Hand-over from my visit to the data-centre fit-out contractor.

They run 12-fibre OM3 trunks between racks and patch equipment with duplex LC cords. They need a fibre cassette: a passive plug-in module that takes one MPO trunk at the back and gives twelve LC ports at the front.

**Volume and cost:** 50,000 a year, at a factory cost of no more than €30, tested.

**Panel:** theirs is 1U (43.6 mm) and takes four cassettes side by side within 450 mm. Each opening is 95 x 28.5 mm, in steel sheet of 1 or 1.5 mm. The cassette goes in from the front. Overall depth is 145 mm at most, and mass 90 g without cords.

**Swapping:** by hand from the front, without tools, neighbours live. No finger should need more than 30 N.

**Connections:** LC to IEC 61754-20, pairs at 6.25 mm. MPO to IEC 61754-7; the trunk plug has no pins. Polarity type A, fibre 1 at the left port. Loss through the cassette 1.0 dB at most, after 500 matings too.

**Handling:** installers pull on a plug with up to 40 N and push one home with up to 50 N.

**Surroundings:** -10 to +60 °C, humidity to 85%. Rigid plastics to UL 94 V-0.

**Repair:** their depot wants to rescue a cassette with a dirty channel, not scrap it. Stored fibre must not be coiled tighter than 15 mm radius.

**Later:** a 24-fibre version with two trunks is likely, and should reuse as much of the shell as it can. The dust lid is a separate job, but needs somewhere to fit.

**Our side:** we have the usual shop for this trade: fibre termination and test, a toolroom, injection moulding, sheet-metal work, machining, ultrasonic welding, spring winding and printing. Outside suppliers cover die casting, plating, ceramics, rubber, cable and optical components.

**Design reasoning**

**What pulls on it**

The cassette carries only light, so the loads come from hands. A 40 N pull on a cord tries to draw the whole cassette out of the panel, and so does a 50 N push on the trunk from behind. The worst pull is at the outermost port, 38.1 mm off centre: the nearer panel latch then takes 40 x (47.5 + 38.1) / 95 = 36 N. A 50 N push on a cord goes into the face plate, which stops on the panel.

**One row, high up**

Six duplex adapters at 14 mm pitch take 84 mm, which fits a shell 89 wide. Two rows of three would be narrower, but would use up the height that the 24-fibre version needs. So I put one row at the top. Its underside is 13.9 mm above the inner floor, which leaves room for the 9.4 mm bodies of a second row, though with shorter flanges. At the rear there are two MPO seats, 19 mm each side of centre, and a blank closes the spare one.

Inside, I could glue the fibres into fixed ferrules behind the ports and save twelve plugs, but then nobody could clean the inner end faces. I use real LC plugs, with slack to draw them out. The slack loops round a hollow post at radii of 17 to 29 mm, against the 15 allowed.

**Shell**

A folded steel tray loses on mass: the floor alone is about 9,900 mm² x 1 mm x 7.85 g/cm³ = 78 g of the 90. Aluminium would be light enough, but needs separate latches and adapter seats, and €30 leaves little for those. I mould the tray in PC-ABS V0, with walls of 1.5 to 1.9 mm and 1 degree of draft. Face plate, latches, adapter walls and both rear seats are one piece.

The adapters rest on a cross wall of the tray, with their flanges in a groove behind it. A hood closes the groove from above, snapped over four barbs in the sides. Cords that hang down lift the adapters' tails, so five hood legs, 1.2 mm thick, reach down between the adapters and hook under barbs on a cross wall. A 50 N push puts about 27 N on the lower wall, 4.8 mm above the ribs that tie it to the face. On a strip 14 x 1.3 mm that is 27 x 4.8 / 3.9 = 33 MPa. PC-ABS yields near 55; the margin at 60 °C is to be tested.

**Two thicknesses of sheet, one latch**

Separate sprung plungers would add pieces and assembly time, so each latch is an arm of the tray, 1.35 x 10 mm, rooted at its rear, with a finger tab in front. The barb has two steps, for 1 and 1.5 mm sheet. Four rigid lands, 94.6 mm across, centre the cassette in its opening and keep side loads off the arms.

The steps lean back 15 degrees, because the barb swings on an arc. A pull could therefore cam the arm inward with a moment of F x 0.27 x 11.8 = 3.2F. The sheet bears 1.6 mm outside the arm's middle, which turns it outward with 1.6F. Friction of about 0.13 covers the difference, and plastic on steel should have more.

To let go, the barb moves in by up to 1.6 mm, or 0.15 rad. If only the bare 4 mm near the root bends, a finger needs 2400 x 2.05 x 0.15 / (4 x 20) = 9 N. The strain is then 0.15 x 0.675 / 4 = 2.5%. The ribbed part of the arm bends too and lowers both, but PC-ABS bent repeatedly should stay near 1.5%, so the bare part must be longer.

**Contacts that centre themselves**

Loss depends on ferrules meeting squarely, so none of our own mouldings aligns the glass. At each LC port a bought zirconia split sleeve floats between two sleeve holders and centres both zirconia ferrules. At the MPO, two steel pins in our bought MT ferrule enter the trunk's unpinned one.

An LC spring of 0.4 mm wire, eight coils and 2.4 mm mean diameter has a rate of 70,000 x 0.4⁴ / (8 x 2.4³ x 8) = 2.03 N/mm. Compressed by 2.5 mm it gives 5.1 N, and the joint wants 5 to 6. Two round springs push the MT ferrule, with the fibre ribbon between them: 2 x 1.61 N/mm x 2.6 mm = 8.4 N, within the usual 7.8 to 11.8.

**Resins**

Catch distances and port pitch must hold in damp air, so adapters, plug housings and rear bodies are PBT-GF30 V0. PEI would forgive more latch strain. It costs several times as much per kilo, but the twelve LC housings weigh only about 4 g. The sleeve holders, with walls of about 0.6 mm, and the MPO sleeve are PA6 V0. It flows into thin walls, and its moisture growth matters little there. Boots are TPE.

**Making it**

At 50,000 cassettes the LC pieces run to 600,000 a year and the sleeve holders to 1.2 million, so they get multi-cavity moulds. Each adapter is two identical halves, drawn along the ports and joined by ultrasonic welds on shear studs. The two MPO halves meet key up to key down, which gives type A. The tray needs a front slide for the face and a slide each side for the latches; windows under its barbs let the mould form them. Springs are coiled from stainless 301. Ferrules, split sleeves, fibre and the fan-out kit are bought.

**Order of assembly**

1. Thread fan-out, boots, rear bodies and LC springs onto the fibres; epoxy the fibres into the ferrules and polish.
2. Close the plugs: rear bodies snap in, the fan-out block is glued, boots go on.
3. Weld the adapters round their holders and split sleeves.
4. Tilt the LC adapters into the tray and snap the hood on.
5. Click in the LC plugs, fibre 1 at the left, and coil the slack.
6. Press in the MPO adapter with its plug, then the blank.
7. Measure loss and polarity on every channel.

**Check against the brief**

- Opening and panel: met. The shell is 28 high in 28.5 and the lands 94.6 across in 95. Width over the catches is 97.8 mm, so four take 391 of 450 mm; the face is 32 high of 43.6.
- Depth: met, 127.5 of 145 mm from finger tabs to rear.
- Mass: about 81 g of the 90 by estimate, of which tray, hood and blank are 47, the LC adapters 17, and the plugs, MPO adapter and fibre 17; to be weighed.
- Swap without tools: met in layout. The 9 N release, of 30 allowed, is to be tested.
- 6.25 mm pairs, type A: met in the drawn sizes. LC and MPO interfaces: not shown; the ports must be checked against both standards' limits.
- Loss: I allow 0.6 dB at the MPO and 0.3 at the LC. To be tested, as are the 500 matings.
- 40 N pull and 50 N push: to be tested. The MPO adapter's arms are the doubtful place: with the spring force each carries 24 N on 1.3 mm², about 19 MPa. The hook's 0.6 mm offset can add 24 x 0.6 / 0.14 = 103 MPa in bending, and PBT-GF30 breaks near 130, so the arms must be thicker or wider.
- Climate: to be tested.
- V-0: the rigid resins are V-0 grades; the rating is to be confirmed at 0.6 mm wall.
- Depot repair: met in layout only; every inner plug unlatches, has slack, and has 21 mm to draw back the 16 it needs, but its latch is strained too far and needs the change named below.
- Stored radius: met in the loops, 17 mm at least. The turns at the boots are nearer 12 mm by estimate, so I specify bend-insensitive fibre. That limits the loss but still misses the 15 mm: before release, the fibres' way from the loops to the boots must be laid out again to keep 15 mm there too, which may cost some of the slack. The model doesn't have this new layout yet.
- 24 fibres: the second trunk seat is there, but the lower front is walled and needs new tooling.
- Lid: met, with a rebate and five bosses with peg holes.
- €30: not costed; pieces, labour and test are still to be priced.

Some weak spots stay open, their cures not yet in the model. On 1.5 mm sheet the latch arms rest bent in by 0.5 mm for life and will creep; the longer bare part must ease that. On 1 mm sheet an off-centre cassette has only 0.3 mm on one first step, with the outer step behind it; wider lands must raise that. The LC and MT springs sit at the low ends of their bands, so wire tolerance matters: free lengths of 8.7 and 12 mm would give 5.5 and 9.7 N. The inner LC latches reach about 1.4% strain in a glass-filled resin, too much for daily use and doubtful even for occasional cleaning, so the housings need PEI or thinner latches.

design.py (build123d, millimetres) builds the pieces and their assembly, and ends with product, the parts list, where each made piece names the folder of its shop programs. Its other words: bodies: what moves as one, the first standing still; joins: how the copies of a body hold; joints: a tree, each at 0 in the pose drawn; stops: copies that meet at the end of a range; springs: their two ends; cables: drawn only; order: each copy with the way it comes from, and how far; show: about six seconds of the product at work; stands: false if it is held, hung or bolted down; mounted: what a wall, door or bench holds; flexes: a piece that bends as the hinge; part_of: the larger machine; limbs: a latch, tab or flap that bends as part of its piece; yearly: how many are made in a year; spec: the ratings, loads, sizes and flows of such a product; turn: leaves its place by turning; tools: tool points with their payload. Part 1 of 2:

FILE: design.py
from math import cos, radians, sin, tan

from build123d import *


WALL, DRAFT, RIB_DRAFT = 1.5, 1, 0.5
PLAY, GAP, LEAD = 0.1, 0.2, 0.2  # clearance a side in a guide, overtravel of a snap or clearance of a loose fit, lead-in

# Shell: x across, y back from the face, z up
PLATE_W, PLATE_H, PLATE_T, PLATE_R = 96, 32, 1.6, 1
NOTCH_H, NOTCH_X = 16, 42.8
SHELL_W, SHELL_H, SHELL_L = 89, 28, 121
TAPER_Y, TAPER, RISE = 30, 5.5, 1.8  # the sides close in and the floor rises toward the rear
BLEND_R, CORNER_R, EDGE_R = 80, 12, 2
REBATE_W, REBATE_H, BOSS_D = 0.4, 2.5, 4.4  # seat for the lid
BOSSES = [(36.8, 81), (31.4, 115.5), (0, 118.2)]
PEG_D, PEG_H = 1.8, 8  # holes for the lid's pegs
POST_Y, POST_D, POST_TOP, POST_DRAFT = 71.5, 7.6, 29, 3
HOOD_END, HOOD_T, HOOD_R = 26, 2, 1
SKIRT_X, SKIRT_Z, LEG_T, LEG_W, LEG_DRAFT, LEG_Z = 41.6, 5, 1.2, 3.5, 3, 8.5  # skirts and legs of the hood
BARB, BARB_W, BARB_H, BARB_SLOPE = 0.9, 3.8, 1.8, 15  # barbs that hold the hood, the MPO adapter and the blank down
BARB_YS, BARB_Z, HOOK_T, HOOK_Z = (7, 22), 7.3, 1.6, 5.4
RIB_T, BEARER_W, LIP, STAY_T, STAY_LS, ROOT_RIB_W = 1.3, 78, 1.2, 1.2, (4, 11), 2.2

# Panel latches and lands
OPENING_W, SHEETS, LAND_END = 95, (1, 1.5), 6
ARM_X, TAB_T, ARM_T, ARM_H, ARM_TIP, ARM_ROOT = 47.2, 2, 1.35, 10, -6.5, 16.5
STEP_X, CATCH_X, CATCH_END = 48, 48.9, 12.5
SWING = 15  # the steps lean back along the arc on which they spring out behind the sheet
BAY_H, BEAD_R, SQUEEZE = 12, 0.8, 8.5

# Connector pieces lie along z from their optical plane, with y up.
# LC interface, IEC 61754-20
DUPLEX, LC_PORT, LC_FRAME, LC_CORNER, LC_NOSE = 6.25, 4.69, 4.47, 0.4, 3.1
LC_CATCH, LC_FRONT, LC_EARS, FERRULE_D, LC_FLOAT = 9.9, 1.3, 4.3, 1.249, 0.5
# LC adapters
PAIRS, PAIR_PITCH, LC_Y, LC_Z = 6, 14, 12, 20.8
ADAPTER_W, LC_H, LC_HALF, LC_BELOW, LC_DRAFT = 12.85, 9.4, 14.6, 3.45, 0.8
FLANGE_T, FLANGE_UP, FLANGE_DOWN, PORT_FLOOR = 1.1, 1, 2.8, 0.9
STUD_D, STUD_L, SHEAR, STUD_X, STUD_YS = 1.2, 1.1, 0.2, 0.8, (-4.8, 5)  # weld studs, and what melts of them
PILOT_D, PILOT_L, WELL_L = 1.25, 0.4, 1.6  # their holes
STUB_D, STUB_L, FOOT_D, FOOT_PLAY, FOOT_FLAT = 2.95, 4.2, 3.8, 0.05, 1.5  # sleeve holders
BORE_D, SPLIT_D, SPLIT_L = 1.4, 1.62, 6.8
RAIL_Y, ROOF_Y, SLOT_W, WINDOW_L, FUNNEL_L, LEDGE, LEDGE_Y = 4.1, 5.05, 2.6, 3, 3, 0.3, 2.75
# LC plugs
LC_END, LATCH_W, LATCH_T, LATCH_ROOT, LATCH_GAP = 17, 2.3, 0.7, 3, 0.35
LATCH_ROOT_T, LATCH_RISE, LATCH_PRESS, EAR_L = 0.85, 11, 9, 2.3
COLLAR_AF, COLLAR_Z, COLLAR_L, STEM_D, STEM_END, BARREL_D, BARREL_Z = 2.45, 5.9, 2, 1.7, 12.8, 3, 7.3
LC_SPRING = dict(wire=0.4, outer=2.8, active_coils=8, free_length=8.5, fitted_length=6)
LC_SNAP, SNAP_L, SNAP_W, LC_SNAP_Z, RELIEF_W = 0.3, 1.5, 1.4, 15.7, 2  # barbs that hold the rear bodies in
BACK_T, SPIGOT_D, SPIGOT_L, TUBE_BORE, STRETCH, RING, RING_L = 1, 2.8, 4, 1.2, 0.3, 0.2, 1.5
BOOT_D, BOOT_L, BOOT_BARREL_L, BOOT_NOSE_D, BOOT_NOSE_L = 4.8, 16, 7, 2.4, 4

# MPO interface, IEC 61754-7, and MT ferrule, IEC 61754-5
MPO_NECK, MPO_RIDGE, MPO_H, MPO_FRONT, MPO_CATCH = 8.44, 9.54, 4.95, 0.3, 8.3
KEY_W, KEY_H, SLEEVE_W, SLEEVE_H = 2.45, 0.75, 12.4, 7.7
MT_W, MT_H, PIN_D, PIN_PITCH, MT_FLOAT = 6.4, 2.5, 0.7, 4.6, 0.7
# MPO adapter and its two seats
MPO_X, MPO_ADAPTER_H, MPO_HALF, MPO_FLANGE_W, MPO_FLANGE_H = 19, 9.6, 10.3, 17, 6.4
CLAW_T, CLAW_H, CLAW_L, CLAW_SLOT, CATCH_SLOPE, TIP_SLOPE, SPREAD = 0.65, 2, 1.8, 3.2, 0.15, 30, 5
CHEEK_X, CHEEK_H, CHEEK_L, MPO_STUD = 7.3, 5.6, 7.9, (5.1, 3.4)
GUIDE_L, MOUTH_W, RIDGE_Z, RIDGE_H, KEY_L = 7.7, 11.2, 4.5, 2.8, 8
# MPO plugs
SLEEVE_Z, SLEEVE_END, SLEEVE_R, SLEEVE_EAR, SLEEVE_TRAVEL = 9.1, 21, 1.8, 1, 2.4
GRIPS, GRIP_PITCH, GRIP_DEPTH, GRIP_R = 4, 2, 0.1, 2.4
BLOCK_W, BLOCK_H, BLOCK_T, BLOCK_R, MPO_BOOT_END, MPO_BOOT_TIP = 11, 6.6, 2, 1, 43, (6.6, 6)
MT_COLLAR_W, MT_COLLAR_H, MT_COLLAR_Z, MT_END, SEAT_L = 7, 3.1, 6, 9, 1
RIBBON_W, RIBBON_H, FLARE_H, COAT_D = 3.4, 1.5, 2.6, 0.25  # passage for the ribbon, and one coated fibre of it
PIN_OUT, PIN_L, PIN_NECK_D, PIN_NECK_Z, PIN_NECK_L = 2.2, 11.2, 0.45, 8, 0.5
MT_SPRING = dict(wire=0.3, outer=1.6, active_coils=20, free_length=11.6, fitted_length=9)
MT_SPRING_X, MANDREL_D, MANDREL_L = 2.65, 0.9, 6.5
SLEEVE_SPRING = dict(wire=0.2, outer=1.1, active_coils=24, free_length=9.2, fitted_length=8.5)
TAIL_W, SLEEVE_SEAT, RETURN_X, MPO_SNAP, MPO_SNAP_Z = 8.6, 12, 4.9, 0.4, 11.5
NECK_W, NECK_H, NECK_L, FAN_W, FAN_H, FAN_L, FAN_PITCH = 6.2, 5.2, 9, 4.4, 3.4, 5, 0.95  # neck, and the fan-out block in it

# Patch cords and trunk
PATCH_W, PATCH_BACK, PATCH_END = 5.2, 15, 21.7
TRIGGER_W, TRIGGER_Y, TRIGGER_FOOT, TRIGGER_TIP, TRIGGER_KNEE = 3, 8.4, 2, 16, 17.5
PATCH_BOOT_L, PATCH_BOOT_DS, BOOT_DROOP = 30, (5.4, 5, 4), 2.5
SLITS, SLIT_Z, SLIT_PITCH, SLIT_W, SLIT_WEB = 5, 18, 2, 0.4, 2
SHRINK_L, SHRINK_D, SHRINK_IN, CORD_DROOP = 18, 2.7, 1, 6
CORD_D, CORD_REACH, CORD_END_Z, MARKER_D, MARKER_L = 2, 120, 9, 3.6, 3.5
MARKERS = [(1, 7), (2, 0), (3, 5), (6, 0), (7, 1), (9, 4), (9, 12), (12, 0)]  # cord, and how far behind its shrink sleeve
TRUNK_D, TRUNK_RISE, TRUNK_BLOCK, TRUNK_RIB = 3, 9, (9.6, 6), 0.3
TRUNK_BOOT = [(0, 11, 7.7), (11, 10.4, 7.4), (20, 8, 6.2), (25, 5.4, 4.8)]  # along, wide, high

# Fibre legs: colour, centre x and y of the loop, its radius, its height where it starts and ends, and the angle at which the leg leaves it
FIBRE_D = 0.9  # bend-insensitive OM3 in its tube, for bends down to R7.5
LEGS = [("#2f7fe0", -5, 82, 17, 13, 26, -90), ("#f08a24", -4, 82, 18, 12, 23, -90), ("#2fb866", -4, 84, 19, 14, 24, -90),
        ("#8a5238", -3, 84, 17, 16, 22, -45), ("#a9adb2", -9, 81, 20, 12, 22, -55), ("#f4f4f4", -10, 78, 22, 13, 23, -50),
        ("#d8323c", -10, 74, 24, 12, 22, -40), ("#262626", -7, 68, 23, 14, 22, -30), ("#f2d81e", -7, 62, 27, 14, 22, -10),
        ("#b493dc", -4, 63, 29, 13, 22, -10), ("#f2b3d2", -3, 64, 29, 14, 25, 25), ("#a5e3dc", -1, 66, 28, 15, 24, 30)]
TURN_Y, UNDER_Z = 56, 12  # the turn under the LC boots

RIM, BASE = PLATE_H / 2, (PLATE_H - SHELL_H) / 2
FLOOR = Plane((0, 0, BASE), x_dir=(1, 0, 0), z_dir=(0, -sin(radians(RISE)), cos(radians(RISE))))
PLATE_BACK = Plane((0, PLATE_T, BASE + WALL), x_dir=(1, 0, 0), z_dir=(0, -cos(radians(RIB_DRAFT)), -sin(radians(RIB_DRAFT))))
MPO_Y, MPO_END, MPO_MOUTH = SHELL_L - MPO_HALF, SLEEVE_END + SLEEVE_TRAVEL, SLEEVE_Z - GAP
MPO_BOOT_L, FAN_Z = MPO_BOOT_END - MPO_END - BLOCK_T, MPO_END + BLOCK_T + NECK_L - FAN_L
CLAW_X, HOOK_X, HOOK_LEVEL, CROSS_Y = (MPO_RIDGE + PLAY) / 2, CHEEK_X + PLAY, RIM + (CHEEK_H + PLAY) / 2, HOOD_END + BARB + PLAY
ARM_IN, LAND_IN, (STEP_Y, CATCH_Y) = ARM_X - TAB_T, SHELL_W / 2 + PLAY, [PLATE_T + sheet + PLAY for sheet in SHEETS]
LC_MID, LC_TOP = LC_H / 2 - LC_BELOW, LC_Z - LC_BELOW + LC_H
LC_SEAT, MT_SEAT = COLLAR_Z + COLLAR_L + LC_SPRING["fitted_length"], MT_END + MT_SPRING["fitted_length"]
LC_BACK, MT_BACK = LC_SEAT - STEM_END, MPO_SNAP_Z - SNAP_L - MT_END  # how far a mated ferrule can still retreat
RETURN_SEAT = SLEEVE_SEAT + SLEEVE_SPRING["fitted_length"]
PAIR_XS = [(n - (PAIRS - 1) / 2) * PAIR_PITCH for n in range(PAIRS)]
LEG_XS = [x + PAIR_PITCH / 2 for x in PAIR_XS[:-1]]
PORT_XS = [x + side * DUPLEX / 2 for x in PAIR_XS for side in (-1, 1)]
UP, DOWN = (Align.CENTER, Align.CENTER, Align.MIN), (Align.CENTER, Align.CENTER, Align.MAX)
OUTWARD, RAISED = (Align.MIN, Align.MIN, Align.CENTER), (Align.CENTER, Align.MIN, Align.MAX)
CUT = Mode.SUBTRACT


def lean(length, angle=DRAFT):
    return length * tan(radians(angle))


def inner_wall(z):
    return SHELL_W / 2 - WALL - lean(RIM - z)


def latch_y(z):
    """The underside of the LC latch."""
    return LC_FRAME / 2 + LATCH_GAP + lean(z - LATCH_ROOT, LATCH_RISE)


def plan(inset):
    """The tray's outline at its rim; it starts within the face plate."""
    front, side, rear = PLATE_T / 2 - inset, SHELL_W / 2 - inset, SHELL_L - inset
    narrow = side - lean(rear - TAPER_Y, TAPER)
    with BuildSketch(Plane.XY.offset(RIM)) as outline:
        Polygon((-side, front), (side, front), (side, TAPER_Y), (narrow, rear), (-narrow, rear), (-side, TAPER_Y), align=None)
        _, blends, corners = outline.vertices().group_by(Axis.Y)
        fillet(corners, CORNER_R - inset)
        fillet(blends, BLEND_R - inset)
    return outline.sketch


def tub(inset, ledge=0, end=SHELL_L + WALL):
    """The tray's outside, or the room within it as far back as end."""
    with BuildPart() as body:
        extrude(plan(inset + ledge), -RIM, taper=DRAFT)
        split(bisect_by=FLOOR.offset(inset))
        fillet(body.faces().sort_by(Axis.Z)[0].edges().sort_by(Axis.Y)[1:], EDGE_R - inset)
        split(bisect_by=Plane.XZ.offset(-end))
    return body.part


def post(inset):
    """The post that the fibres loop round, or its hollow."""
    with BuildPart() as body, Locations((0, POST_Y, BASE)):
        Cone(POST_D / 2 - inset + lean(POST_TOP - BASE, POST_DRAFT), POST_D / 2 - inset, POST_TOP - BASE - inset, align=UP)
        fillet(body.edges().sort_by(Axis.Z)[-1], WALL / 2)
    return body.part


def barb_places():
    """Where the barbs of the right side stand: over the hood's skirt and legs, and at the four corners of the MPO seat."""
    return [*[Pos(inner_wall(BARB_Z), y, BARB_Z) for y in BARB_YS], *[Pos(x, CROSS_Y, LEG_Z + PLAY) * Rot(Z=90) for x in LEG_XS if x >= 0],
            *[Pos(MPO_X, MPO_Y + y, HOOK_LEVEL) * Rot(Z=turn) * Pos(HOOK_X) for y in (-HOOK_Z, HOOK_Z) for turn in (0, 180)]]


def barb():
    """Reaches toward -x; its underside slopes back, so that a load draws it further on"""
    with BuildPart() as body:
        with BuildSketch(Plane.XZ):
            Polygon((-BARB, 0), (BARB, lean(2 * BARB, BARB_SLOPE)), (BARB, BARB_H), (0, BARB_H), (-BARB, 2 * LEAD), align=None)
        extrude(amount=BARB_W / 2, both=True)
    return body.part


def floor_windows():
    """Openings under the barbs of the right side"""
    with BuildPart() as window:
        with BuildSketch(Plane.XY.offset(lean(BARB, BARB_SLOPE) + PLAY)):
            Rectangle(WALL, BARB_W, align=(Align.MAX, Align.CENTER))
        extrude(amount=-PLATE_H, taper=-RIB_DRAFT)
    return [place * window.part for place in barb_places()]


def lc_windows():
    """A window for each adapter, which runs on between the stays; the adapter's draft gives it its play."""
    with BuildPart() as windows:
        with BuildSketch(Plane.XZ), Locations(*[(x, LC_Z + LC_MID) for x in PAIR_XS]):
            Rectangle(PAIR_PITCH - STAY_T, LC_H + PLAY)
        extrude(amount=LC_Y - 2 * WALL, both=True)
    return windows.part


def face_plate():
    """The tray's face, with a notch for each latch."""
    with BuildPart() as plate:
        with BuildSketch(Plane.XZ), Locations((0, RIM)):
            RectangleRounded(PLATE_W, PLATE_H, PLATE_R)
            with GridLocations(PLATE_W, 0, 2, 1):
                Rectangle(PLATE_W - 2 * NOTCH_X, NOTCH_H, mode=CUT)
        extrude(amount=-2 * PLATE_T)
        chamfer(plate.faces().sort_by(Axis.Y)[0].edges(), LEAD)
        split(bisect_by=PLATE_BACK)
    return plate.part


def stay():
    """A gusset behind the bar between two windows, which holds up the top of the face"""
    top = LC_TOP + FLANGE_UP
    with BuildPart() as gusset:
        for z, length in zip((top, BASE), STAY_LS):
            with BuildSketch(Plane.XY.offset(z)), Locations((0, PLATE_T / 2)):
                Rectangle(STAY_T + 2 * lean(top - z, RIB_DRAFT), length, align=(Align.CENTER, Align.MIN))
        loft()
    return gusset.part


def panel_latch():
    """The right latch: an arm rooted in the wall, a cored catch with a shallow ramp and a step for each sheet, and a thicker tab with a finger bead."""
    web, wall, splay = ARM_IN + ARM_T, SHELL_W / 2 - WALL / 2, lean(STEP_Y - ARM_TIP, RIB_DRAFT)
    steps = [(x, y + lean(x - ARM_X, SWING)) for x, y in ((ARM_X, STEP_Y), (STEP_X, STEP_Y), (STEP_X, CATCH_Y), (CATCH_X, CATCH_Y))]
    with BuildPart() as latch:
        with BuildSketch(Plane.XY.offset(RIM)) as arm:
            Polygon((ARM_IN + splay, ARM_TIP), (ARM_X + splay, ARM_TIP), *steps, (CATCH_X, CATCH_Y + RIB_T), (web, CATCH_END),
                    (web, ARM_ROOT + WALL), (wall, ARM_ROOT + WALL), (wall, ARM_ROOT), (ARM_IN, ARM_ROOT), align=None)
            fillet(arm.vertices().sort_by_distance((web, ARM_ROOT + WALL))[0], WALL)
            fillet(arm.vertices().sort_by_distance((ARM_IN, ARM_ROOT))[0], WALL / 3)
            with Locations((ARM_X, ARM_TIP + BEAD_R)):
                Circle(BEAD_R)
        extrude(amount=ARM_H / 2, both=True)
        with Locations((web, CATCH_Y + RIB_T, RIM)):
            Box(CATCH_X - web, CATCH_END, ARM_H - 2 * RIB_T, align=OUTWARD, mode=CUT)
    return latch.part


def make_tray():
    rim, bearer, seat, land = Plane.XY.offset(RIM), LC_Z - LC_BELOW, Plane.XY.offset(RIM - MPO_ADAPTER_H / 2), OPENING_W / 2 - GAP
    pocket_w, pocket_l = MPO_FLANGE_W + GAP, 2 * FLANGE_T + GAP
    with BuildPart() as tray:
        add(tub(0))
        add(tub(WALL, ledge=REBATE_W), mode=CUT)
        add(tub(WALL, end=HOOD_END + GAP), mode=CUT)
        # Rebate and bosses for the lid
        extrude(plan(WALL), -REBATE_H, mode=CUT)
        with BuildSketch(rim.offset(-PLAY)), Locations(*BOSSES):
            Circle(BOSS_D / 2)
        extrude(amount=BASE + WALL + lean(SHELL_L, RISE) / 2 - RIM, taper=-RIB_DRAFT)
        with Locations(*[(x, y, RIM) for x, y in BOSSES]):
            Hole(PEG_D / 2, PEG_H)
        add(post(0))
        add(post(WALL), mode=CUT)
        # LC seat: walls under the adapters, behind their flanges and behind the hood's legs, and ribs that tie them to the face
        with BuildSketch(Plane.XY.offset(bearer)), Locations((0, LC_Y - FLANGE_T - PLAY)):
            Rectangle(BEARER_W, RIB_T, align=(Align.CENTER, Align.MAX))
        with BuildSketch(Plane.XY.offset(bearer - FLANGE_DOWN + LIP)), Locations((0, LC_Y + FLANGE_T + PLAY + GAP)):
            Rectangle(BEARER_W, RIB_T, align=(Align.CENTER, Align.MIN))
        with BuildSketch(Plane.XY.offset(LEG_Z + PLAY + BARB_H)):
            with Locations((0, CROSS_Y)):
                Rectangle(BEARER_W, RIB_T, align=(Align.CENTER, Align.MIN))
            with Locations(*[(x, PLATE_T / 2) for x in PAIR_XS]):
                Rectangle(RIB_T, CROSS_Y, align=(Align.CENTER, Align.MIN))
        extrude(amount=BASE - bearer, taper=-RIB_DRAFT)
        with Locations(*[(x, 0) for x in LEG_XS]):
            add(stay())
        # MPO seat: a pocket for the flange, notches in it and the rear wall, a rest for the adapter's inner end, and four posts for barbs
        with BuildSketch(rim), Locations((MPO_X, MPO_Y)):
            Rectangle(pocket_w + 2 * RIB_T, pocket_l + 2 * RIB_T)
        extrude(amount=BASE - RIM, taper=-RIB_DRAFT)
        with BuildSketch(rim), Locations((MPO_X, MPO_Y)):
            Rectangle(pocket_w, pocket_l)
        extrude(amount=BASE + WALL + lean(SHELL_L, RISE) - RIM, taper=RIB_DRAFT, mode=CUT)
        with BuildSketch(seat), Locations((MPO_X, MPO_Y)):
            Rectangle(ADAPTER_W + 2 * PLAY, 3 * MPO_HALF)
            Rectangle(2 * HOOK_X, MPO_HALF)
        extrude(amount=MPO_ADAPTER_H, taper=-RIB_DRAFT, mode=CUT)
        with BuildSketch(seat), Locations((MPO_X, MPO_Y - MPO_HALF + RIB_T)):
            Rectangle(ADAPTER_W, RIB_T)
        with BuildSketch(Plane.XY.offset(HOOK_LEVEL + BARB_H)), Locations((MPO_X, MPO_Y)), GridLocations(2 * HOOK_X + HOOK_T, 2 * HOOK_Z, 2, 2):
            Rectangle(HOOK_T, BARB_W)
        extrude(amount=-HOOK_LEVEL, taper=-RIB_DRAFT)
        add(floor_windows(), mode=CUT)
        with Locations(*barb_places()):
            add(barb())
        # Rib that roots the panel latch and keeps the hood from sliding back
        with BuildSketch(rim.offset(ARM_H / 2)), Locations((inner_wall(RIM), ARM_ROOT + WALL / 2)):
            Rectangle(ROOT_RIB_W, WALL)
        extrude(amount=BASE + WALL - RIM - ARM_H / 2, taper=-RIB_DRAFT)
        split(bisect_by=FLOOR)
        add(face_plate())
        add(lc_windows(), mode=CUT)
        with Locations((NOTCH_X, 0, RIM)):
            Box(PLATE_W, ARM_ROOT, BAY_H, align=OUTWARD, mode=CUT)
        add(panel_latch())
        # Ramped lands below and above the latch centre the cassette in its opening
        for z, inner in ((RIM - NOTCH_H / 2 - RIB_T, SHELL_W / 2 - WALL / 2), (RIM + NOTCH_H / 2, LAND_IN)):
            with BuildSketch(Plane.XY.offset(z)):
                Polygon((inner, PLATE_T / 2), (land, PLATE_T / 2), (land, CATCH_Y), (inner, LAND_END), align=None)
        extrude(amount=RIB_T)
        split(bisect_by=Plane.YZ)
        mirror(about=Plane.YZ)
    return tray.part


def hood_leg():
    """Reaches down between two adapters and hooks under a barb of the tray"""
    top, foot = BASE + SHELL_H - HOOD_T, LEG_Z - BARB_H
    with BuildPart() as leg:
        with BuildSketch(Plane.YZ), Locations((HOOD_END, 0)):
            Polygon((0, top), (-LEG_W, top), (lean(top - foot, LEG_DRAFT) - LEG_W, foot), (0, foot), (BARB, LEG_Z - 2 * LEAD),
                    (BARB, LEG_Z), (0, LEG_Z - lean(BARB, BARB_SLOPE)), align=None)
        extrude(amount=LEG_T / 2, both=True)
    return leg.part

def make_hood():
    top, side, front, skirt = BASE + SHELL_H, SHELL_W / 2, PLATE_T + PLAY, inner_wall(RIM) - PLAY
    ceiling, behind = top - HOOD_T, LC_Y + FLANGE_T + PLAY
    with BuildPart() as hood:
        with BuildSketch(Plane.XZ.offset(-front)) as section:
            Polygon((0, top), (0, ceiling), (SKIRT_X, ceiling), (SKIRT_X + lean(ceiling - SKIRT_Z, RIB_DRAFT), SKIRT_Z),
                    (inner_wall(SKIRT_Z) - PLAY, SKIRT_Z), (skirt, RIM), (side, RIM), (side - lean(top - RIM), top), align=None)
            fillet(section.vertices().sort_by_distance((side, top))[0], HOOD_R)
            fillet(section.vertices().sort_by_distance((SKIRT_X, ceiling))[0], WALL / 4)
        extrude(amount=front - HOOD_END)
        # Bay for the panel latch, a slot over its root, and windows for the tray's barbs
        with Locations((skirt, 0, RIM)):
            Box(SHELL_W, ARM_ROOT + WALL + GAP, BAY_H, align=OUTWARD, mode=CUT)
        with Locations((side, ARM_ROOT + WALL / 2, 0)):
            Box(4 * WALL, WALL + 2 * GAP, RIM + ARM_H / 2 + GAP, align=UP, mode=CUT)
        with Locations(*[(side, y, BARB_Z - GAP) for y in BARB_YS]):
            Box(4 * WALL, BARB_W + 4 * GAP, BARB_H + 2 * GAP, align=UP, mode=CUT)
        # Ribs each side of the adapters' flanges and over their tails
        with Locations(*[(0, y, LC_TOP + PLAY) for y in (LC_Y - FLANGE_T - PLAY - WALL, behind, HOOD_END - WALL)]):
            Box(skirt, WALL, ceiling - LC_TOP, align=Align.MIN)
        with Locations(*[(x, 0) for x in LEG_XS]):
            add(hood_leg())
        split(bisect_by=Plane.YZ)
        mirror(about=Plane.YZ)
    return hood.part


def mpo_shell():
    """The outside of an MPO adapter half: a cheek each side, whose edges slope back to take the seat's barbs."""
    waist = CHEEK_H / 2 - lean(WALL, BARB_SLOPE)
    with BuildPart() as shell:
        with BuildSketch():
            Rectangle(ADAPTER_W, MPO_ADAPTER_H)
        extrude(amount=MPO_HALF, taper=RIB_DRAFT)
        with BuildSketch():
            Polygon((CHEEK_X - WALL, -waist), (CHEEK_X, -CHEEK_H / 2), (CHEEK_X, CHEEK_H / 2), (CHEEK_X - WALL, waist), align=None)
            mirror(about=Plane.YZ)
        extrude(amount=CHEEK_L, dir=(0, 0, 1), taper=RIB_DRAFT)
    return shell.part


def make_blank():
    """Closes the spare MPO seat."""
    with BuildPart() as blank:
        add(mpo_shell())
        Box(ADAPTER_W, MPO_ADAPTER_H, FLANGE_T, align=DOWN)
        Box(MPO_FLANGE_W, MPO_FLANGE_H, 2 * FLANGE_T)
        with BuildSketch(Plane.XY.offset(-FLANGE_T)):
            RectangleRounded(ADAPTER_W - 2 * WALL, MPO_ADAPTER_H - 2 * WALL, WALL / 2)
        extrude(amount=MPO_HALF + FLANGE_T - WALL, taper=DRAFT, mode=CUT)
    return blank.part


def weld_stud():
    with BuildPart() as stud:
        Cylinder(STUD_D / 2, STUD_L, align=DOWN)
        chamfer(stud.edges().sort_by(Axis.Z)[0], SHEAR / 2)
    return stud.part


def weld_hole():
    """Its mouth locates the other half's stud, its bore welds it in shear, and its bottom takes the melt."""
    with BuildPart() as hole:
        Cylinder(PILOT_D / 2, PILOT_L, align=UP)
        Cylinder((STUD_D - SHEAR) / 2, WELL_L, align=UP)
    return hole.part


def lc_ports():
    """Two LC ports, IEC 61754-20: a square for the frame, ledges that keep it down, a funnelled channel for the ears and a slot for the latch."""
    channel = LC_EARS + GAP
    with BuildPart() as port:
        with BuildSketch(Plane.XY.offset(PORT_FLOOR)):
            Rectangle(LC_PORT, LC_PORT)
            Rectangle(LC_PORT - 2 * LEDGE, RAIL_Y, align=(Align.CENTER, Align.MIN))
            with Locations((0, LEDGE_Y)):
                Rectangle(channel, RAIL_Y - LEDGE_Y, align=(Align.CENTER, Align.MIN))
            Rectangle(SLOT_W, ROOF_Y, align=(Align.CENTER, Align.MIN))
        extrude(amount=LC_HALF)
        with BuildSketch(Plane.YZ):
            Polygon((RAIL_Y, LC_HALF - FUNNEL_L), (RAIL_Y + LATCH_T, LC_HALF), (RAIL_Y, LC_HALF), align=None)
        extrude(amount=channel / 2, both=True)
    return [Pos(side * DUPLEX / 2) * port.part for side in (-1, 1)]


def holder_foot(play=0):
    """The cone by which a sleeve holder is trapped in the floor of its port, or its seat there."""
    with BuildPart() as foot:
        Cone((FOOT_D + play) / 2, (STUB_D + play) / 2, PORT_FLOOR, align=UP)
    return foot.part


def make_sleeve_holder():
    """The stub of an LC port, IEC 61754-20. Two stand foot to foot, and the split sleeve floats between their lips"""
    with BuildPart() as holder:
        add(holder_foot())
        split(bisect_by=Plane.YZ.offset(FOOT_FLAT), keep=Keep.BOTTOM)  # keeps the gate's scar off the seat
        Cone(STUB_D / 2, STUB_D / 2 - lean(STUB_L, RIB_DRAFT), STUB_L, align=UP)
        Hole(BORE_D / 2)
        chamfer(holder.edges().group_by(Axis.Z)[-1], LEAD)
        Cylinder((SPLIT_D + PLAY) / 2, SPLIT_L / 2 + GAP, align=UP, mode=CUT)
    return holder.part


def make_lc_adapter_half():
    with BuildPart() as half:
        with BuildSketch(), Locations((0, LC_MID)):
            RectangleRounded(ADAPTER_W, LC_H, LC_CORNER)
        extrude(amount=LC_HALF, taper=LC_DRAFT)
        with Locations((0, LC_MID + (FLANGE_UP - FLANGE_DOWN) / 2)):
            Box(ADAPTER_W, LC_H + FLANGE_UP + FLANGE_DOWN, FLANGE_T, align=UP)
        add(lc_ports(), mode=CUT)
        with GridLocations(DUPLEX, 0, 2, 1):
            add(holder_foot(FOOT_PLAY), mode=CUT)
            # Windows whose edges catch the ears, and a notch for the latch
            with Locations((0, RAIL_Y, LC_CATCH)), GridLocations((LC_PORT + SLOT_W) / 2, 0, 2, 1):
                Box((LC_PORT - SLOT_W) / 2, LC_H, WINDOW_L, align=RAISED, mode=CUT)
            with Locations((0, RAIL_Y, LC_HALF)):
                Box(SLOT_W, LC_H, FUNNEL_L, align=RAISED, mode=CUT)
        with Locations(*[(STUD_X, y) for y in STUD_YS]):
            add(weld_stud())
        with Locations(*[(-STUD_X, y) for y in STUD_YS]):
            add(weld_hole(), mode=CUT)
    return half.part


def make_split_sleeve():
    with BuildPart() as sleeve:
        with BuildSketch():
            Circle(SPLIT_D / 2)
            Circle(FERRULE_D / 2, mode=CUT)
            Rectangle(GAP, SPLIT_D, align=(Align.CENTER, Align.MIN), mode=CUT)
        extrude(amount=SPLIT_L / 2, both=True)
    return sleeve.part


def make_lc_ferrule():
    """In its holder, which has a hexagonal collar."""
    with BuildPart() as ferrule:
        Cylinder(FERRULE_D / 2, COLLAR_Z, align=UP)
        chamfer(ferrule.edges().sort_by(Axis.Z)[0], LEAD)
        with BuildSketch(Plane.XY.offset(COLLAR_Z)):
            RegularPolygon(COLLAR_AF / 2, 6, major_radius=False)
        extrude(amount=COLLAR_L)
        with Locations((0, 0, COLLAR_Z)):
            Cylinder(STEM_D / 2, STEM_END - COLLAR_Z, align=UP)
    return ferrule.part


def lc_frame():
    """An LC plug's square frame, IEC 61754-20, with its nose bore and the root of its latch."""
    top, root = LC_FRAME / 2, latch_y(LATCH_ROOT) + LATCH_ROOT_T
    with BuildPart() as frame:
        with BuildSketch(Plane.XY.offset(LC_FRONT)):
            RectangleRounded(LC_FRAME, LC_FRAME, LC_CORNER)
        extrude(amount=LC_END - GAP - LC_FRONT)
        chamfer(frame.edges().group_by(Axis.Z)[0], LEAD)
        with BuildSketch(Plane.YZ):
            Polygon((top, LC_FRONT + LEAD), (root, LATCH_ROOT - LATCH_T), (root, LATCH_ROOT), (top, LATCH_ROOT), align=None)
        extrude(amount=LATCH_W / 2, both=True)
        Cylinder(LC_NOSE / 2, STUB_L + LC_FLOAT, align=UP, mode=CUT)
    return frame.part


def make_lc_latch():
    """The arm of an LC latch, thicker toward its root, with its finger pad and two ears."""
    def point(z, above=0):
        return latch_y(z) + above * LATCH_T, z

    with BuildPart() as latch:
        with BuildSketch(Plane.YZ):
            Polygon(point(LATCH_ROOT), point(LATCH_ROOT, LATCH_ROOT_T / LATCH_T), point(LC_CATCH, 1), point(LC_END - EAR_L, 1),
                    point(LC_END - LATCH_T, 2), point(LC_END, 2), point(LC_END), align=None)
        extrude(amount=LATCH_W / 2, both=True)
        with BuildSketch(Plane.YZ):
            Polygon(point(LC_CATCH - EAR_L), point(LC_CATCH - EAR_L, 1), point(LC_CATCH, 1), point(LC_CATCH), align=None)
        extrude(amount=LC_EARS / 2, both=True)
    return latch.part


def make_lc_housing():
    with BuildPart() as housing:
        add([lc_frame(), make_lc_latch()])
        # The hexagonal seat that stops and keys the ferrule's collar, the barrel, and windows for the rear body's barbs
        Hole(BORE_D / 2)
        with BuildSketch(Plane.XY.offset(COLLAR_Z - LC_FLOAT)):
            RegularPolygon((COLLAR_AF + PLAY) / 2, 6, major_radius=False)
        extrude(amount=LC_END, mode=CUT)
        with Locations((0, 0, BARREL_Z)):
            Cylinder(BARREL_D / 2, LC_END, align=UP, mode=CUT)
        with Locations((0, 0, LC_SNAP_Z)):
            Box(LC_FRAME, SNAP_W + GAP, SNAP_L + 2 * GAP, align=DOWN, mode=CUT)
        # Round-ended slits that let the sides spread over the barbs; once plugged in, the port holds them shut
        with BuildSketch(Plane.XZ), Locations((0, BARREL_Z)):
            SlotOverall(LC_END, RELIEF_W, rotation=90, align=(Align.MIN, Align.CENTER))
        extrude(amount=LC_FRAME / 2, both=True, mode=CUT)
    return housing.part


def spigot():
    """Carries an LC boot, which is stretched over its barbed ring."""
    radius, ring = SPIGOT_D / 2, SPIGOT_L - RING_L
    with BuildPart() as body:
        with BuildSketch(Plane.XZ):
            Polygon((0, 0), (radius, 0), (radius, ring), (radius + RING, ring), (radius - LEAD, SPIGOT_L), (0, SPIGOT_L), align=None)
        revolve(axis=Axis.Z)
    return body.part


def make_lc_rear_body():
    """Backs the spring, snaps into the housing and carries the boot."""
    radius, reach = BARREL_D / 2 - PLAY, BARREL_D / 2 + LC_SNAP
    with BuildPart() as body:
        # Two barbs, whose crests are round like the barrel that they pass through
        with BuildSketch(Plane.XZ), Locations((0, LC_SNAP_Z)):
            Polygon((0, -SNAP_L), (radius - LEAD, -SNAP_L), (reach, -LEAD), (reach, 0), (0, 0), align=None)
        revolve(axis=Axis.Z)
        Box(LC_FRAME, SNAP_W, LC_END, align=UP, mode=Mode.INTERSECT)
        with Locations((0, 0, LC_SEAT)):
            Cylinder(radius, LC_END - LC_SEAT, align=UP)
        with BuildSketch(Plane.XY.offset(LC_END)):
            RectangleRounded(LC_FRAME, LC_FRAME, LC_CORNER)
        extrude(amount=BACK_T)
        with Locations((0, 0, LC_END + BACK_T)):
            add(spigot())
        with Locations((0, 0, LC_END)):
            Hole(TUBE_BORE / 2)
    return body.part


def make_lc_boot():
    grip, nose = (SPIGOT_D - STRETCH) / 2, BOOT_L - BOOT_NOSE_L
    shoulder, neck = (BOOT_D / 2 - lean(BOOT_BARREL_L), BOOT_BARREL_L), (BOOT_NOSE_D / 2 + lean(BOOT_NOSE_L), nose)
    with BuildPart() as boot:
        with BuildSketch(Plane.XZ) as section:
            Polygon((grip, 0), (BOOT_D / 2, 0), shoulder, neck, (BOOT_NOSE_D / 2, BOOT_L),
                    (FIBRE_D / 2 + PLAY, BOOT_L), (TUBE_BORE / 2, nose), (grip, SPIGOT_L + GAP), align=None)
            fillet([section.vertices().sort_by_distance(corner)[0] for corner in (shoulder, neck)], BOOT_L / 2)
        revolve(axis=Axis.Z)
    return boot.part


def tube(outer, bore, length):
    with BuildPart() as body:
        Cylinder(outer / 2, length, align=UP)
        Hole(bore / 2)
    return body.part


def make_spring(sizes):
    return tube(sizes["outer"], sizes["outer"] - 2 * sizes["wire"], sizes["fitted_length"])


def mpo_guide():
    """The bore of an MPO port, IEC 61754-7, with its keyway and the way to the backs of the claws' hooks."""
    with BuildPart() as guide:
        with BuildSketch(Plane.XY.offset(GUIDE_L)):
            Rectangle(MPO_NECK + 2 * PLAY, MPO_H + 2 * PLAY)
            Rectangle(2 * CLAW_X, CLAW_H)
        with BuildSketch(Plane.XY.offset(MPO_MOUTH)):
            Rectangle(KEY_W + 2 * PLAY, MPO_H / 2 + KEY_H + PLAY, align=(Align.CENTER, Align.MIN))
        extrude(amount=-MPO_HALF, taper=-RIB_DRAFT)
    return guide.part


def mpo_claws():
    """Spread, their tips push the sleeve back; the sleeve then bears on the tips' slopes, shuts the claws and slides over them."""
    tip, hook, root = MPO_CATCH + CLAW_L, (MPO_NECK + PLAY) / 2, CLAW_X + lean(MPO_CATCH, RIB_DRAFT)
    with BuildPart() as claws:
        with BuildSketch(Plane.XZ):
            Polygon((root, 0), (root + CLAW_T + PLAY, 0), (CLAW_X + CLAW_T, tip - lean(CLAW_T, TIP_SLOPE)), (CLAW_X, tip),
                    (hook, SLEEVE_Z), (hook, MPO_CATCH + CATCH_SLOPE), (CLAW_X, MPO_CATCH - CATCH_SLOPE), align=None)
            mirror(about=Plane.YZ)
        extrude(amount=CLAW_H, both=True)
        with BuildSketch():
            Rectangle(ADAPTER_W, CLAW_H)
        extrude(amount=MPO_HALF, taper=RIB_DRAFT, mode=Mode.INTERSECT)
    return claws.part


def make_mpo_adapter_half():
    """One MPO port, IEC 61754-7. Two of them are welded key up to key down, for type A polarity."""
    stud_x, stud_y = MPO_STUD
    with BuildPart() as half:
        add(mpo_shell())
        Box(MPO_FLANGE_W, MPO_FLANGE_H, FLANGE_T, align=UP)
        # Guide, the funnel before it, and the mouth that takes the sleeve
        add(mpo_guide(), mode=CUT)
        with BuildSketch(Plane.XY.offset(GUIDE_L)):
            Rectangle(MPO_NECK + 2 * PLAY, MPO_H + 2 * PLAY)
        extrude(amount=MPO_MOUTH - GUIDE_L, taper=-45, mode=CUT)
        with Locations((0, 0, MPO_MOUTH)):
            Box(MOUTH_W, SLEEVE_H + 2 * PLAY, MPO_HALF, align=UP, mode=CUT)
            Box(ADAPTER_W, SLEEVE_H - LC_CORNER, MPO_HALF, align=UP, mode=CUT)
        # Room for the claws to spread within the cheeks, open beyond them for the sleeve's ears
        with BuildSketch(Plane.XY.offset(FLANGE_T)):
            Rectangle(SLEEVE_W, CLAW_SLOT)
        with BuildSketch(Plane.XY.offset(CHEEK_L)):
            Rectangle(MPO_FLANGE_W, CLAW_SLOT + GAP)
        extrude(amount=MPO_HALF, taper=-RIB_DRAFT, mode=CUT)
        add(mpo_claws())
        with Locations((-stud_x, stud_y), (stud_x, stud_y)):
            add(weld_stud())
        with Locations((-stud_x, -stud_y), (stud_x, -stud_y)):
            add(weld_hole(), mode=CUT)
    return half.part


def make_mpo_housing():
    neck, ridge = MPO_NECK / 2, MPO_RIDGE / 2
    with BuildPart() as housing:
        with BuildSketch(Plane.XY.offset(MPO_FRONT)):
            RectangleRounded(MPO_NECK, MPO_H, LC_CORNER)
        extrude(amount=MPO_END - GAP - MPO_FRONT)
        chamfer(housing.edges().group_by(Axis.Z)[0], LEAD)
        with Locations((0, 0, SLEEVE_Z + GAP)):
            Box(TAIL_W, MT_COLLAR_H + 2 * LC_CORNER, MPO_END - SLEEVE_Z - 2 * GAP, align=UP)
        # Key, whose rear end stops the sleeve
        with Locations((0, MPO_H / 2, SLEEVE_Z)):
            Box(KEY_W, KEY_H, KEY_L, align=RAISED)
        # Ridges, sloped behind so that the claws let go once the sleeve is off them
        with BuildSketch(Plane.XZ):
            Polygon((0, RIDGE_Z), (neck, RIDGE_Z), (ridge, MPO_CATCH - CLAW_L), (ridge, MPO_CATCH - CATCH_SLOPE),
                    (neck, MPO_CATCH + CATCH_SLOPE), (0, MPO_CATCH + CATCH_SLOPE), align=None)
            mirror(about=Plane.YZ)
        extrude(amount=RIDGE_H / 2, both=True)
        # Stepped room for the ferrule, and windows for the rear body's barbs
        Box(MT_W + 2 * PLAY, MT_H + 2 * PLAY, MPO_END, align=UP, mode=CUT)
        with Locations((0, 0, MT_COLLAR_Z - MT_FLOAT)):
            Box(MT_COLLAR_W + PLAY, MT_COLLAR_H + 2 * PLAY, MPO_END, align=UP, mode=CUT)
        with Locations((0, 0, MPO_SNAP_Z)):
            Box(RIBBON_W + 2 * GAP, MPO_H, SNAP_L + 2 * GAP, align=DOWN, mode=CUT)
    return housing.part


def make_mpo_sleeve():
    with BuildPart() as sleeve:
        with BuildSketch(Plane.XY.offset(SLEEVE_Z)):
            RectangleRounded(SLEEVE_W, SLEEVE_H, SLEEVE_R)
        extrude(amount=SLEEVE_END - SLEEVE_Z)
        with Locations((0, 0, SLEEVE_Z)):
            Box(SLEEVE_W, CLAW_H + 2 * GAP, SLEEVE_EAR, align=DOWN)
        # Grip grooves round both sides
        with BuildSketch(*[Plane.XY.offset(SLEEVE_END - n * GRIP_PITCH) for n in range(1, GRIPS + 1)]):
            Rectangle(SLEEVE_W, SLEEVE_H)
            RectangleRounded(SLEEVE_W - 2 * GRIP_DEPTH, SLEEVE_H, GRIP_R, mode=CUT)
        extrude(amount=GRIP_PITCH / 2, mode=CUT)
        with BuildSketch():
            RectangleRounded(TAIL_W + 2 * PLAY, MPO_H + 2 * PLAY, LC_CORNER)
        extrude(amount=SLEEVE_END, mode=CUT)
        # Channels: in front they lock the claws, behind they house the return springs
        Box(2 * (CLAW_X + CLAW_T + PLAY), CLAW_H + 2 * GAP, MPO_HALF + GAP, align=UP, mode=CUT)
        with BuildSketch(Plane.XY.offset(SLEEVE_SEAT)):
            SlotCenterToCenter(2 * RETURN_X, SLEEVE_SPRING["outer"] + 2 * PLAY)
        extrude(amount=SLEEVE_END, mode=CUT)
    return sleeve.part


def make_mpo_rear_body():
    face, reach, tip = MT_COLLAR_H / 2, MT_COLLAR_H / 2 + PLAY + MPO_SNAP, MPO_SNAP_Z - SNAP_L
    with BuildPart() as body:
        # Pusher, with a mandrel for each main spring, and two barbed arms that bend in toward the ribbon
        with Locations((0, 0, MT_SEAT)):
            Box(MT_COLLAR_W, MT_COLLAR_H, MPO_END - MT_SEAT, align=UP)
            with GridLocations(2 * MT_SPRING_X, 0, 2, 1):
                Cylinder(MANDREL_D / 2, MANDREL_L, align=DOWN)
        with BuildSketch(Plane.YZ):
            Polygon((0, tip), (face - LEAD, tip), (reach, MPO_SNAP_Z - LEAD), (reach, MPO_SNAP_Z), (face, MPO_SNAP_Z), (face, MT_SEAT), (0, MT_SEAT), align=None)
            mirror(about=Plane.YZ)
        extrude(amount=RIBBON_W / 2, both=True)
        # Block that stops the sleeve, pegs that back its springs, and the neck for the boot
        with BuildSketch(Plane.XY.offset(MPO_END)):
            RectangleRounded(BLOCK_W, BLOCK_H, BLOCK_R)
        extrude(amount=BLOCK_T)
        with Locations((0, 0, MPO_END)), GridLocations(2 * RETURN_X, 0, 2, 1):
            Cylinder(SLEEVE_SPRING["outer"] / 2, MPO_END - RETURN_SEAT, align=DOWN)
        with BuildSketch(Plane.XY.offset(MPO_END + BLOCK_T)):
            RectangleRounded(NECK_W, NECK_H, BLOCK_R)
        extrude(amount=NECK_L)
        chamfer(body.edges().group_by(Axis.Z)[-1], LEAD)
        # The ribbon's passage flares toward a socket for the fan-out block
        Box(RIBBON_W, RIBBON_H, MPO_END, align=UP, mode=CUT)
        for z, height in ((MPO_END, RIBBON_H), (FAN_Z, FLARE_H)):
            with BuildSketch(Plane.XY.offset(z)):
                Rectangle(RIBBON_W, height)
        loft(mode=CUT)
        with BuildSketch(Plane.XY.offset(FAN_Z)):
            RectangleRounded(FAN_W + PLAY, FAN_H + PLAY, LC_CORNER)
        extrude(amount=FAN_L, taper=-RIB_DRAFT, mode=CUT)
    return body.part


def fan(n):
    """The place of tube n in the fan-out, across and up."""
    return (1.5 - n // 3) * FAN_PITCH, (n % 3 - 1) * FAN_PITCH


def make_fan_out_block():
    """Comes with the twelve empty tubes bonded in. The fibres are threaded dry, so that the MT ferrule's stroke slides them along the tubes."""
    with BuildPart() as block:
        with BuildSketch():
            RectangleRounded(FAN_W, FAN_H, LC_CORNER)
            with Locations(*[fan(n) for n in range(len(LEGS))]):
                Circle(FIBRE_D / 2, mode=CUT)
        extrude(amount=FAN_L)
    return block.part

def make_mpo_boot():
    """Stretched over the neck; it eases the tubes' bend and holds nothing."""
    with BuildPart() as boot:
        for z, size in ((0, (BLOCK_W - WALL, BLOCK_H)), (MPO_BOOT_L, MPO_BOOT_TIP)):
            with BuildSketch(Plane.XY.offset(z)):
                RectangleRounded(*size, SLEEVE_R)
        loft()
        with BuildSketch():
            RectangleRounded(NECK_W - STRETCH, NECK_H - STRETCH, BLOCK_R)
        extrude(amount=NECK_L + GAP, mode=CUT)
        with BuildSketch(Plane.XY.offset(NECK_L)):
            RectangleRounded(FAN_W + GAP, FAN_H + GAP, BLOCK_R)
        extrude(amount=MPO_BOOT_L, taper=DRAFT, mode=CUT)
    return boot.part


def make_mt_ferrule():
    """With its pin keeper, which grips the necks of the pins and centres the springs."""
    with BuildPart() as ferrule:
        Box(MT_W, MT_H, MT_COLLAR_Z, align=UP)
        with Locations((0, 0, MT_COLLAR_Z)):
            Box(MT_COLLAR_W, MT_COLLAR_H, MT_END - MT_COLLAR_Z, align=UP)
        with Locations((0, 0, MT_END)), GridLocations(2 * MT_SPRING_X, 0, 2, 1):
            Cylinder(MANDREL_D / 2, SEAT_L, align=UP)
        add([Pos(side * PIN_PITCH / 2) * make_guide_pin() for side in (-1, 1)], mode=CUT)
        chamfer(ferrule.edges().filter_by(GeomType.CIRCLE).group_by(Axis.Z)[0], LEAD)
    return ferrule.part


def make_guide_pin():
    with BuildPart() as pin:
        with BuildSketch(Plane.XZ):
            with Locations((0, -PIN_OUT)):
                Rectangle(PIN_D / 2, PIN_L, align=Align.MIN)
            with Locations((PIN_NECK_D / 2, PIN_NECK_Z)):
                Rectangle(PIN_D, PIN_NECK_L, align=Align.MIN, mode=CUT)
        revolve(axis=Axis.Z)
        chamfer(pin.edges().sort_by(Axis.Z)[0], LEAD)
    return pin.part


def make_patch_plug():
    """A patch cord's LC plug"""
    top, clear = PATCH_W / 2, latch_y(LC_END) + 2 * LATCH_T + 2 * PLAY
    foot, knee = Vector(top, PATCH_END), Vector(TRIGGER_Y, TRIGGER_KNEE)
    with BuildPart() as plug:
        add([lc_frame(), make_lc_ferrule()])
        with BuildSketch(Plane.XY.offset(PATCH_BACK)):
            RectangleRounded(PATCH_W, PATCH_W, 2 * LC_CORNER)
        extrude(amount=PATCH_END - PATCH_BACK)
        # Trigger over the latch, ribbed for the thumb
        with BuildSketch(Plane.YZ) as trigger:
            Polygon((top, PATCH_END - TRIGGER_FOOT), (clear, TRIGGER_KNEE), (clear, TRIGGER_TIP), (TRIGGER_Y, TRIGGER_TIP), knee, foot, align=None)
            fillet(trigger.vertices().group_by(Axis.X)[-1], LATCH_T)
            with Locations(*[knee + (foot - knee) * n / 8 for n in (1, 2, 3)]):
                Circle(LEAD)
        extrude(amount=TRIGGER_W / 2, both=True)
    return plug.part


def make_patch_boot():
    base, waist, tip = (d / 2 for d in PATCH_BOOT_DS)
    with BuildPart() as boot:
        with BuildSketch(Plane.XZ):
            Polygon((0, -GAP), (base, -GAP), (waist, PATCH_BOOT_L / 2), (tip, PATCH_BOOT_L), (0, PATCH_BOOT_L), align=None)
        revolve(axis=Axis.Z)
        # Slits that let it bend, crosswise in turn
        for n in range(SLITS):
            with Locations((0, 0, SLIT_Z + n * SLIT_PITCH)), PolarLocations(base + SLIT_WEB / 2, 2, 90 * (n + 1)):
                Box(2 * base, 2 * base, SLIT_W, mode=CUT)
        with Locations(Pos(Z=PATCH_BOOT_L - SHRINK_IN) * Rot(X=CORD_DROOP)):
            Cylinder(SHRINK_D / 2, SHRINK_L, align=UP, mode=CUT)
        split(bisect_by=Plane.XY.rotated((-BOOT_DROOP, 0, 0)))
    return boot.part


def make_trunk_plug():
    """The trunk's unpinned MPO plug"""
    with BuildPart() as plug:
        add([make_mpo_housing(), make_mt_ferrule()])
        with Locations((0, 0, MT_END)):
            Box(MT_COLLAR_W + GAP, MPO_H, MPO_END - MT_END, align=UP)
    return plug.part


def make_trunk_boot():
    with BuildPart() as boot:
        for z, width, height in TRUNK_BOOT:
            with BuildSketch(Plane.XY.offset(z)):
                RectangleRounded(width, height, SLEEVE_R)
        loft(ruled=True)
        chamfer(boot.edges().group_by(Axis.Z)[0], 2 * LEAD)
        # Raised thumb pad above and below the taper
        for z, width, height in TRUNK_BOOT[1:]:
            with BuildSketch(Plane.XY.offset(z)):
                Rectangle(width / 2, height + 2 * TRUNK_RIB)
        loft(ruled=True)
        with BuildSketch():
            RectangleRounded(*TRUNK_BLOCK, BLOCK_R)
        extrude(amount=-BLOCK_T)
        Hole(TRUNK_D / 2)
    return boot.part


def facing(x, y, z, way):
    """A connector's place: its optical plane at x, y, z, and its tail toward the rear (1) or the front (-1)."""
    return Plane((x, y, z), x_dir=(-way, 0, 0), z_dir=(0, way, 0)).location


INNER = [facing(x, LC_Y, LC_Z, 1) for x in PORT_XS]
OUTER = [facing(x, LC_Y, LC_Z, -1) for x in PORT_XS]
HARNESS, TRUNK = facing(MPO_X, MPO_Y, RIM, -1), facing(MPO_X, MPO_Y, RIM, 1) * Rot(Z=180)  # key up, key down
PATCH_BOOT = Pos(Z=PATCH_END) * Rot(X=BOOT_DROOP)
SHRINK = PATCH_BOOT * Pos(Z=PATCH_BOOT_L - SHRINK_IN) * Rot(X=CORD_DROOP)

if __name__ == "__main__":
    lc_half, split_sleeve, ferrule, housing = make_lc_adapter_half(), make_split_sleeve(), make_lc_ferrule(), make_lc_housing()
    holder, lc_spring, rear_body, boot = make_sleeve_holder(), make_spring(LC_SPRING), make_lc_rear_body(), make_lc_boot()
    mpo_half, sleeve, pin = make_mpo_adapter_half(), make_mpo_sleeve(), make_guide_pin()
    mt_spring, sleeve_spring = make_spring(MT_SPRING), make_spring(SLEEVE_SPRING)
    patch_plug, patch_latch, patch_boot = make_patch_plug(), make_lc_latch(), make_patch_boot()
    shrink, marker = tube(SHRINK_D, CORD_D, SHRINK_L), tube(MARKER_D, CORD_D, MARKER_L)
    assembly = Compound(children=[
        Location() * make_tray(),  # Tray-1
        Location() * make_hood(),  # Hood-1
        facing(-MPO_X, MPO_Y, RIM, 1) * make_blank(),  # Blank-1
        *[facing(x, LC_Y, LC_Z, way) * lc_half for x in PAIR_XS for way in (-1, 1)],  # LC adapter half
        *[at * holder for pair in zip(OUTER, INNER) for at in pair],  # Sleeve holder
        *[at * split_sleeve for at in INNER],  # Split sleeve
        *[at * housing for at in INNER],  # LC housing
        *[at * ferrule for at in INNER],  # LC ferrule
        *[at * Pos(Z=COLLAR_Z + COLLAR_L) * lc_spring for at in INNER],  # LC spring
        *[at * rear_body for at in INNER],  # LC rear body
        *[at * Pos(Z=LC_END + BACK_T) * boot for at in INNER],  # LC boot
        *[at * mpo_half for at in (HARNESS, TRUNK)],  # MPO adapter half
        HARNESS * make_mpo_housing(),  # MPO housing-1
        HARNESS * sleeve,  # MPO sleeve-1
        *[HARNESS * Pos(side * RETURN_X, 0, SLEEVE_SEAT) * sleeve_spring for side in (-1, 1)],  # Sleeve spring
        HARNESS * make_mt_ferrule(),  # MT ferrule-1
        *[HARNESS * Pos(side * PIN_PITCH / 2) * pin for side in (-1, 1)],  # Guide pin
        *[HARNESS * Pos(side * MT_SPRING_X, 0, MT_END) * mt_spring for side in (-1, 1)],  # MT spring
        HARNESS * make_mpo_rear_body(),  # MPO rear body-1
        HARNESS * Pos(Z=FAN_Z) * make_fan_out_block(),  # Fan-out block-1
        HARNESS * Pos(Z=MPO_END + BLOCK_T) * make_mpo_boot(),  # MPO boot-1
        *[at * patch_plug for at in OUTER],  # Patch plug
        *[at * patch_latch for at in OUTER],  # Patch latch
        *[at * PATCH_BOOT * patch_boot for at in OUTER],  # Patch boot
        *[at * SHRINK * shrink for at in OUTER],  # Shrink sleeve
        *[OUTER[n - 1] * SHRINK * Pos(Z=SHRINK_L + gap) * marker for n, gap in MARKERS],  # Marker
        TRUNK * make_trunk_plug(),  # Trunk plug-1
        TRUNK * sleeve,  # Trunk sleeve-1
        TRUNK * Pos(Z=MPO_END + BLOCK_T) * make_trunk_boot(),  # Trunk boot-1
    ])


def along(at, z, x=0, y=0, way=1):
    """A point of a connector, and the direction of its axis there."""
    return list((at * Pos(x, y, z)).position), list(way * at.z_axis.direction)


def ribbon(n):
    """Fibre n, bare of its tube: from the MT ferrule, where the first lies at the left of the face with the key up, to the fan-out."""
    across = ((len(LEGS) - 1) / 2 - n) * COAT_D
    return [["MT ferrule", *along(HARNESS, MT_END, across)], ["frame", *along(HARNESS, MT_SEAT, across)], ["frame", *along(HARNESS, FAN_Z, *fan(n))]]


def leg(n, x, y, radius, low, high, leave):
    """Fibre n in its loose tube: out of the fan-out, under the LC boots, once round the post, and into its ferrule."""
    across, up = fan(n)
    under, right, left = UNDER_Z + up, MPO_X + across, x - radius
    points = [along(HARNESS, FAN_Z, across, up), along(HARNESS, MPO_BOOT_END, across, up),
              ([right, TURN_Y, RIM + up - FIBRE_D], [0, -1, -0.15]), ([(right + left) / 2, TURN_Y - (right - left) / 2, under], [-1, 0, 0]),
              ([left, TURN_Y, (under + low) / 2], [0, 1, 0.03])]
    for k, z in enumerate((low, (low + high) / 2, high, high)):
        angle = radians(180 + (leave - 180) * k / 3)
        points.append(([x + radius * cos(angle), y + radius * sin(angle), z], [sin(angle), -cos(angle), 0.2 * (k < 2)]))
    points += [along(INNER[n], z, way=-1) for z in (LC_END + BACK_T + BOOT_L, STEM_END)]
    return [["frame", *point] for point in points]


def cord(n):
    """Patch cord n: through its shrink sleeve and markers, sagging as it leaves."""
    stations = [0, *[SHRINK_L + gap + MARKER_L / 2 for k, gap in MARKERS if k == n], 2 * SHRINK_L]
    points = [*[along(OUTER[n - 1] * SHRINK, z) for z in stations], ([PORT_XS[n - 1], -CORD_REACH, CORD_END_Z], [0, -1, -0.1])]
    return [[f"cord {n}", *point] for point in points]


def limb(name, of, side, low, high, at, axis, angle, **more):
    """One of a pair of limbs; low and high are the corners of the box of the one on the +x side."""
    xs = sorted((side * low[0], side * high[0]))
    return {"name": name, "of": of, "box": [[xs[0], *low[1:]], [xs[1], *high[1:]]], "at": at, "axis": axis, "range": [0, angle], **more}


def slide(name, at, axis, travel, back=0, on="frame", **more):
    return {"name": name, "type": "slide", "on": on, "moves": name, "at": at, "axis": axis, "range": [-back, travel], **more}


def made(name, material, finish):
    return {name: {"folder": name.lower().replace(" ", "_"), "material": material, "finish": finish}}


def prop(unit, material, finish, grams, **more):
    return {"bought": unit, "material": material, "finish": finish, "grams": grams, "prop": True, **more}


def put(copies, way, travel):
    return {"put": copies, "from": way, "travel": travel}


BLACK, AQUA, BEIGE, WHITE, JACKET = (f"{colour} plastic" for colour in ("#262628", "#5fd3cf", "#d8d3bc", "#f0f0ec", "#9fe0d2"))
SHELL_RESIN, SPRING_WIRE = "PC-ABS V0", "stainless spring steel 301"
RESIN = "PBT-GF30 V0"
THIN_RESIN = "PA6 V0"
PATCH_CORD, TRUNK_CABLE, MT_UNIT = "LC patch cord OM3, 2 mm", "MPO trunk OM3, 12 fibres, unpinned", "MT ferrule, 12 fibres, with pins and keeper"
PORTS, REAR, FRONT, ABOVE = range(1, len(PORT_XS) + 1), [0, 1, 0], [0, -1, 0], [0, 0, 1]
MPO_AXIS, UNPLUG, TILT = [MPO_X, MPO_Y, RIM], 20, 7
RATED_PULL, THUMB = 40, 50  # newtons: the rated pull on a plug, and a hard push on it
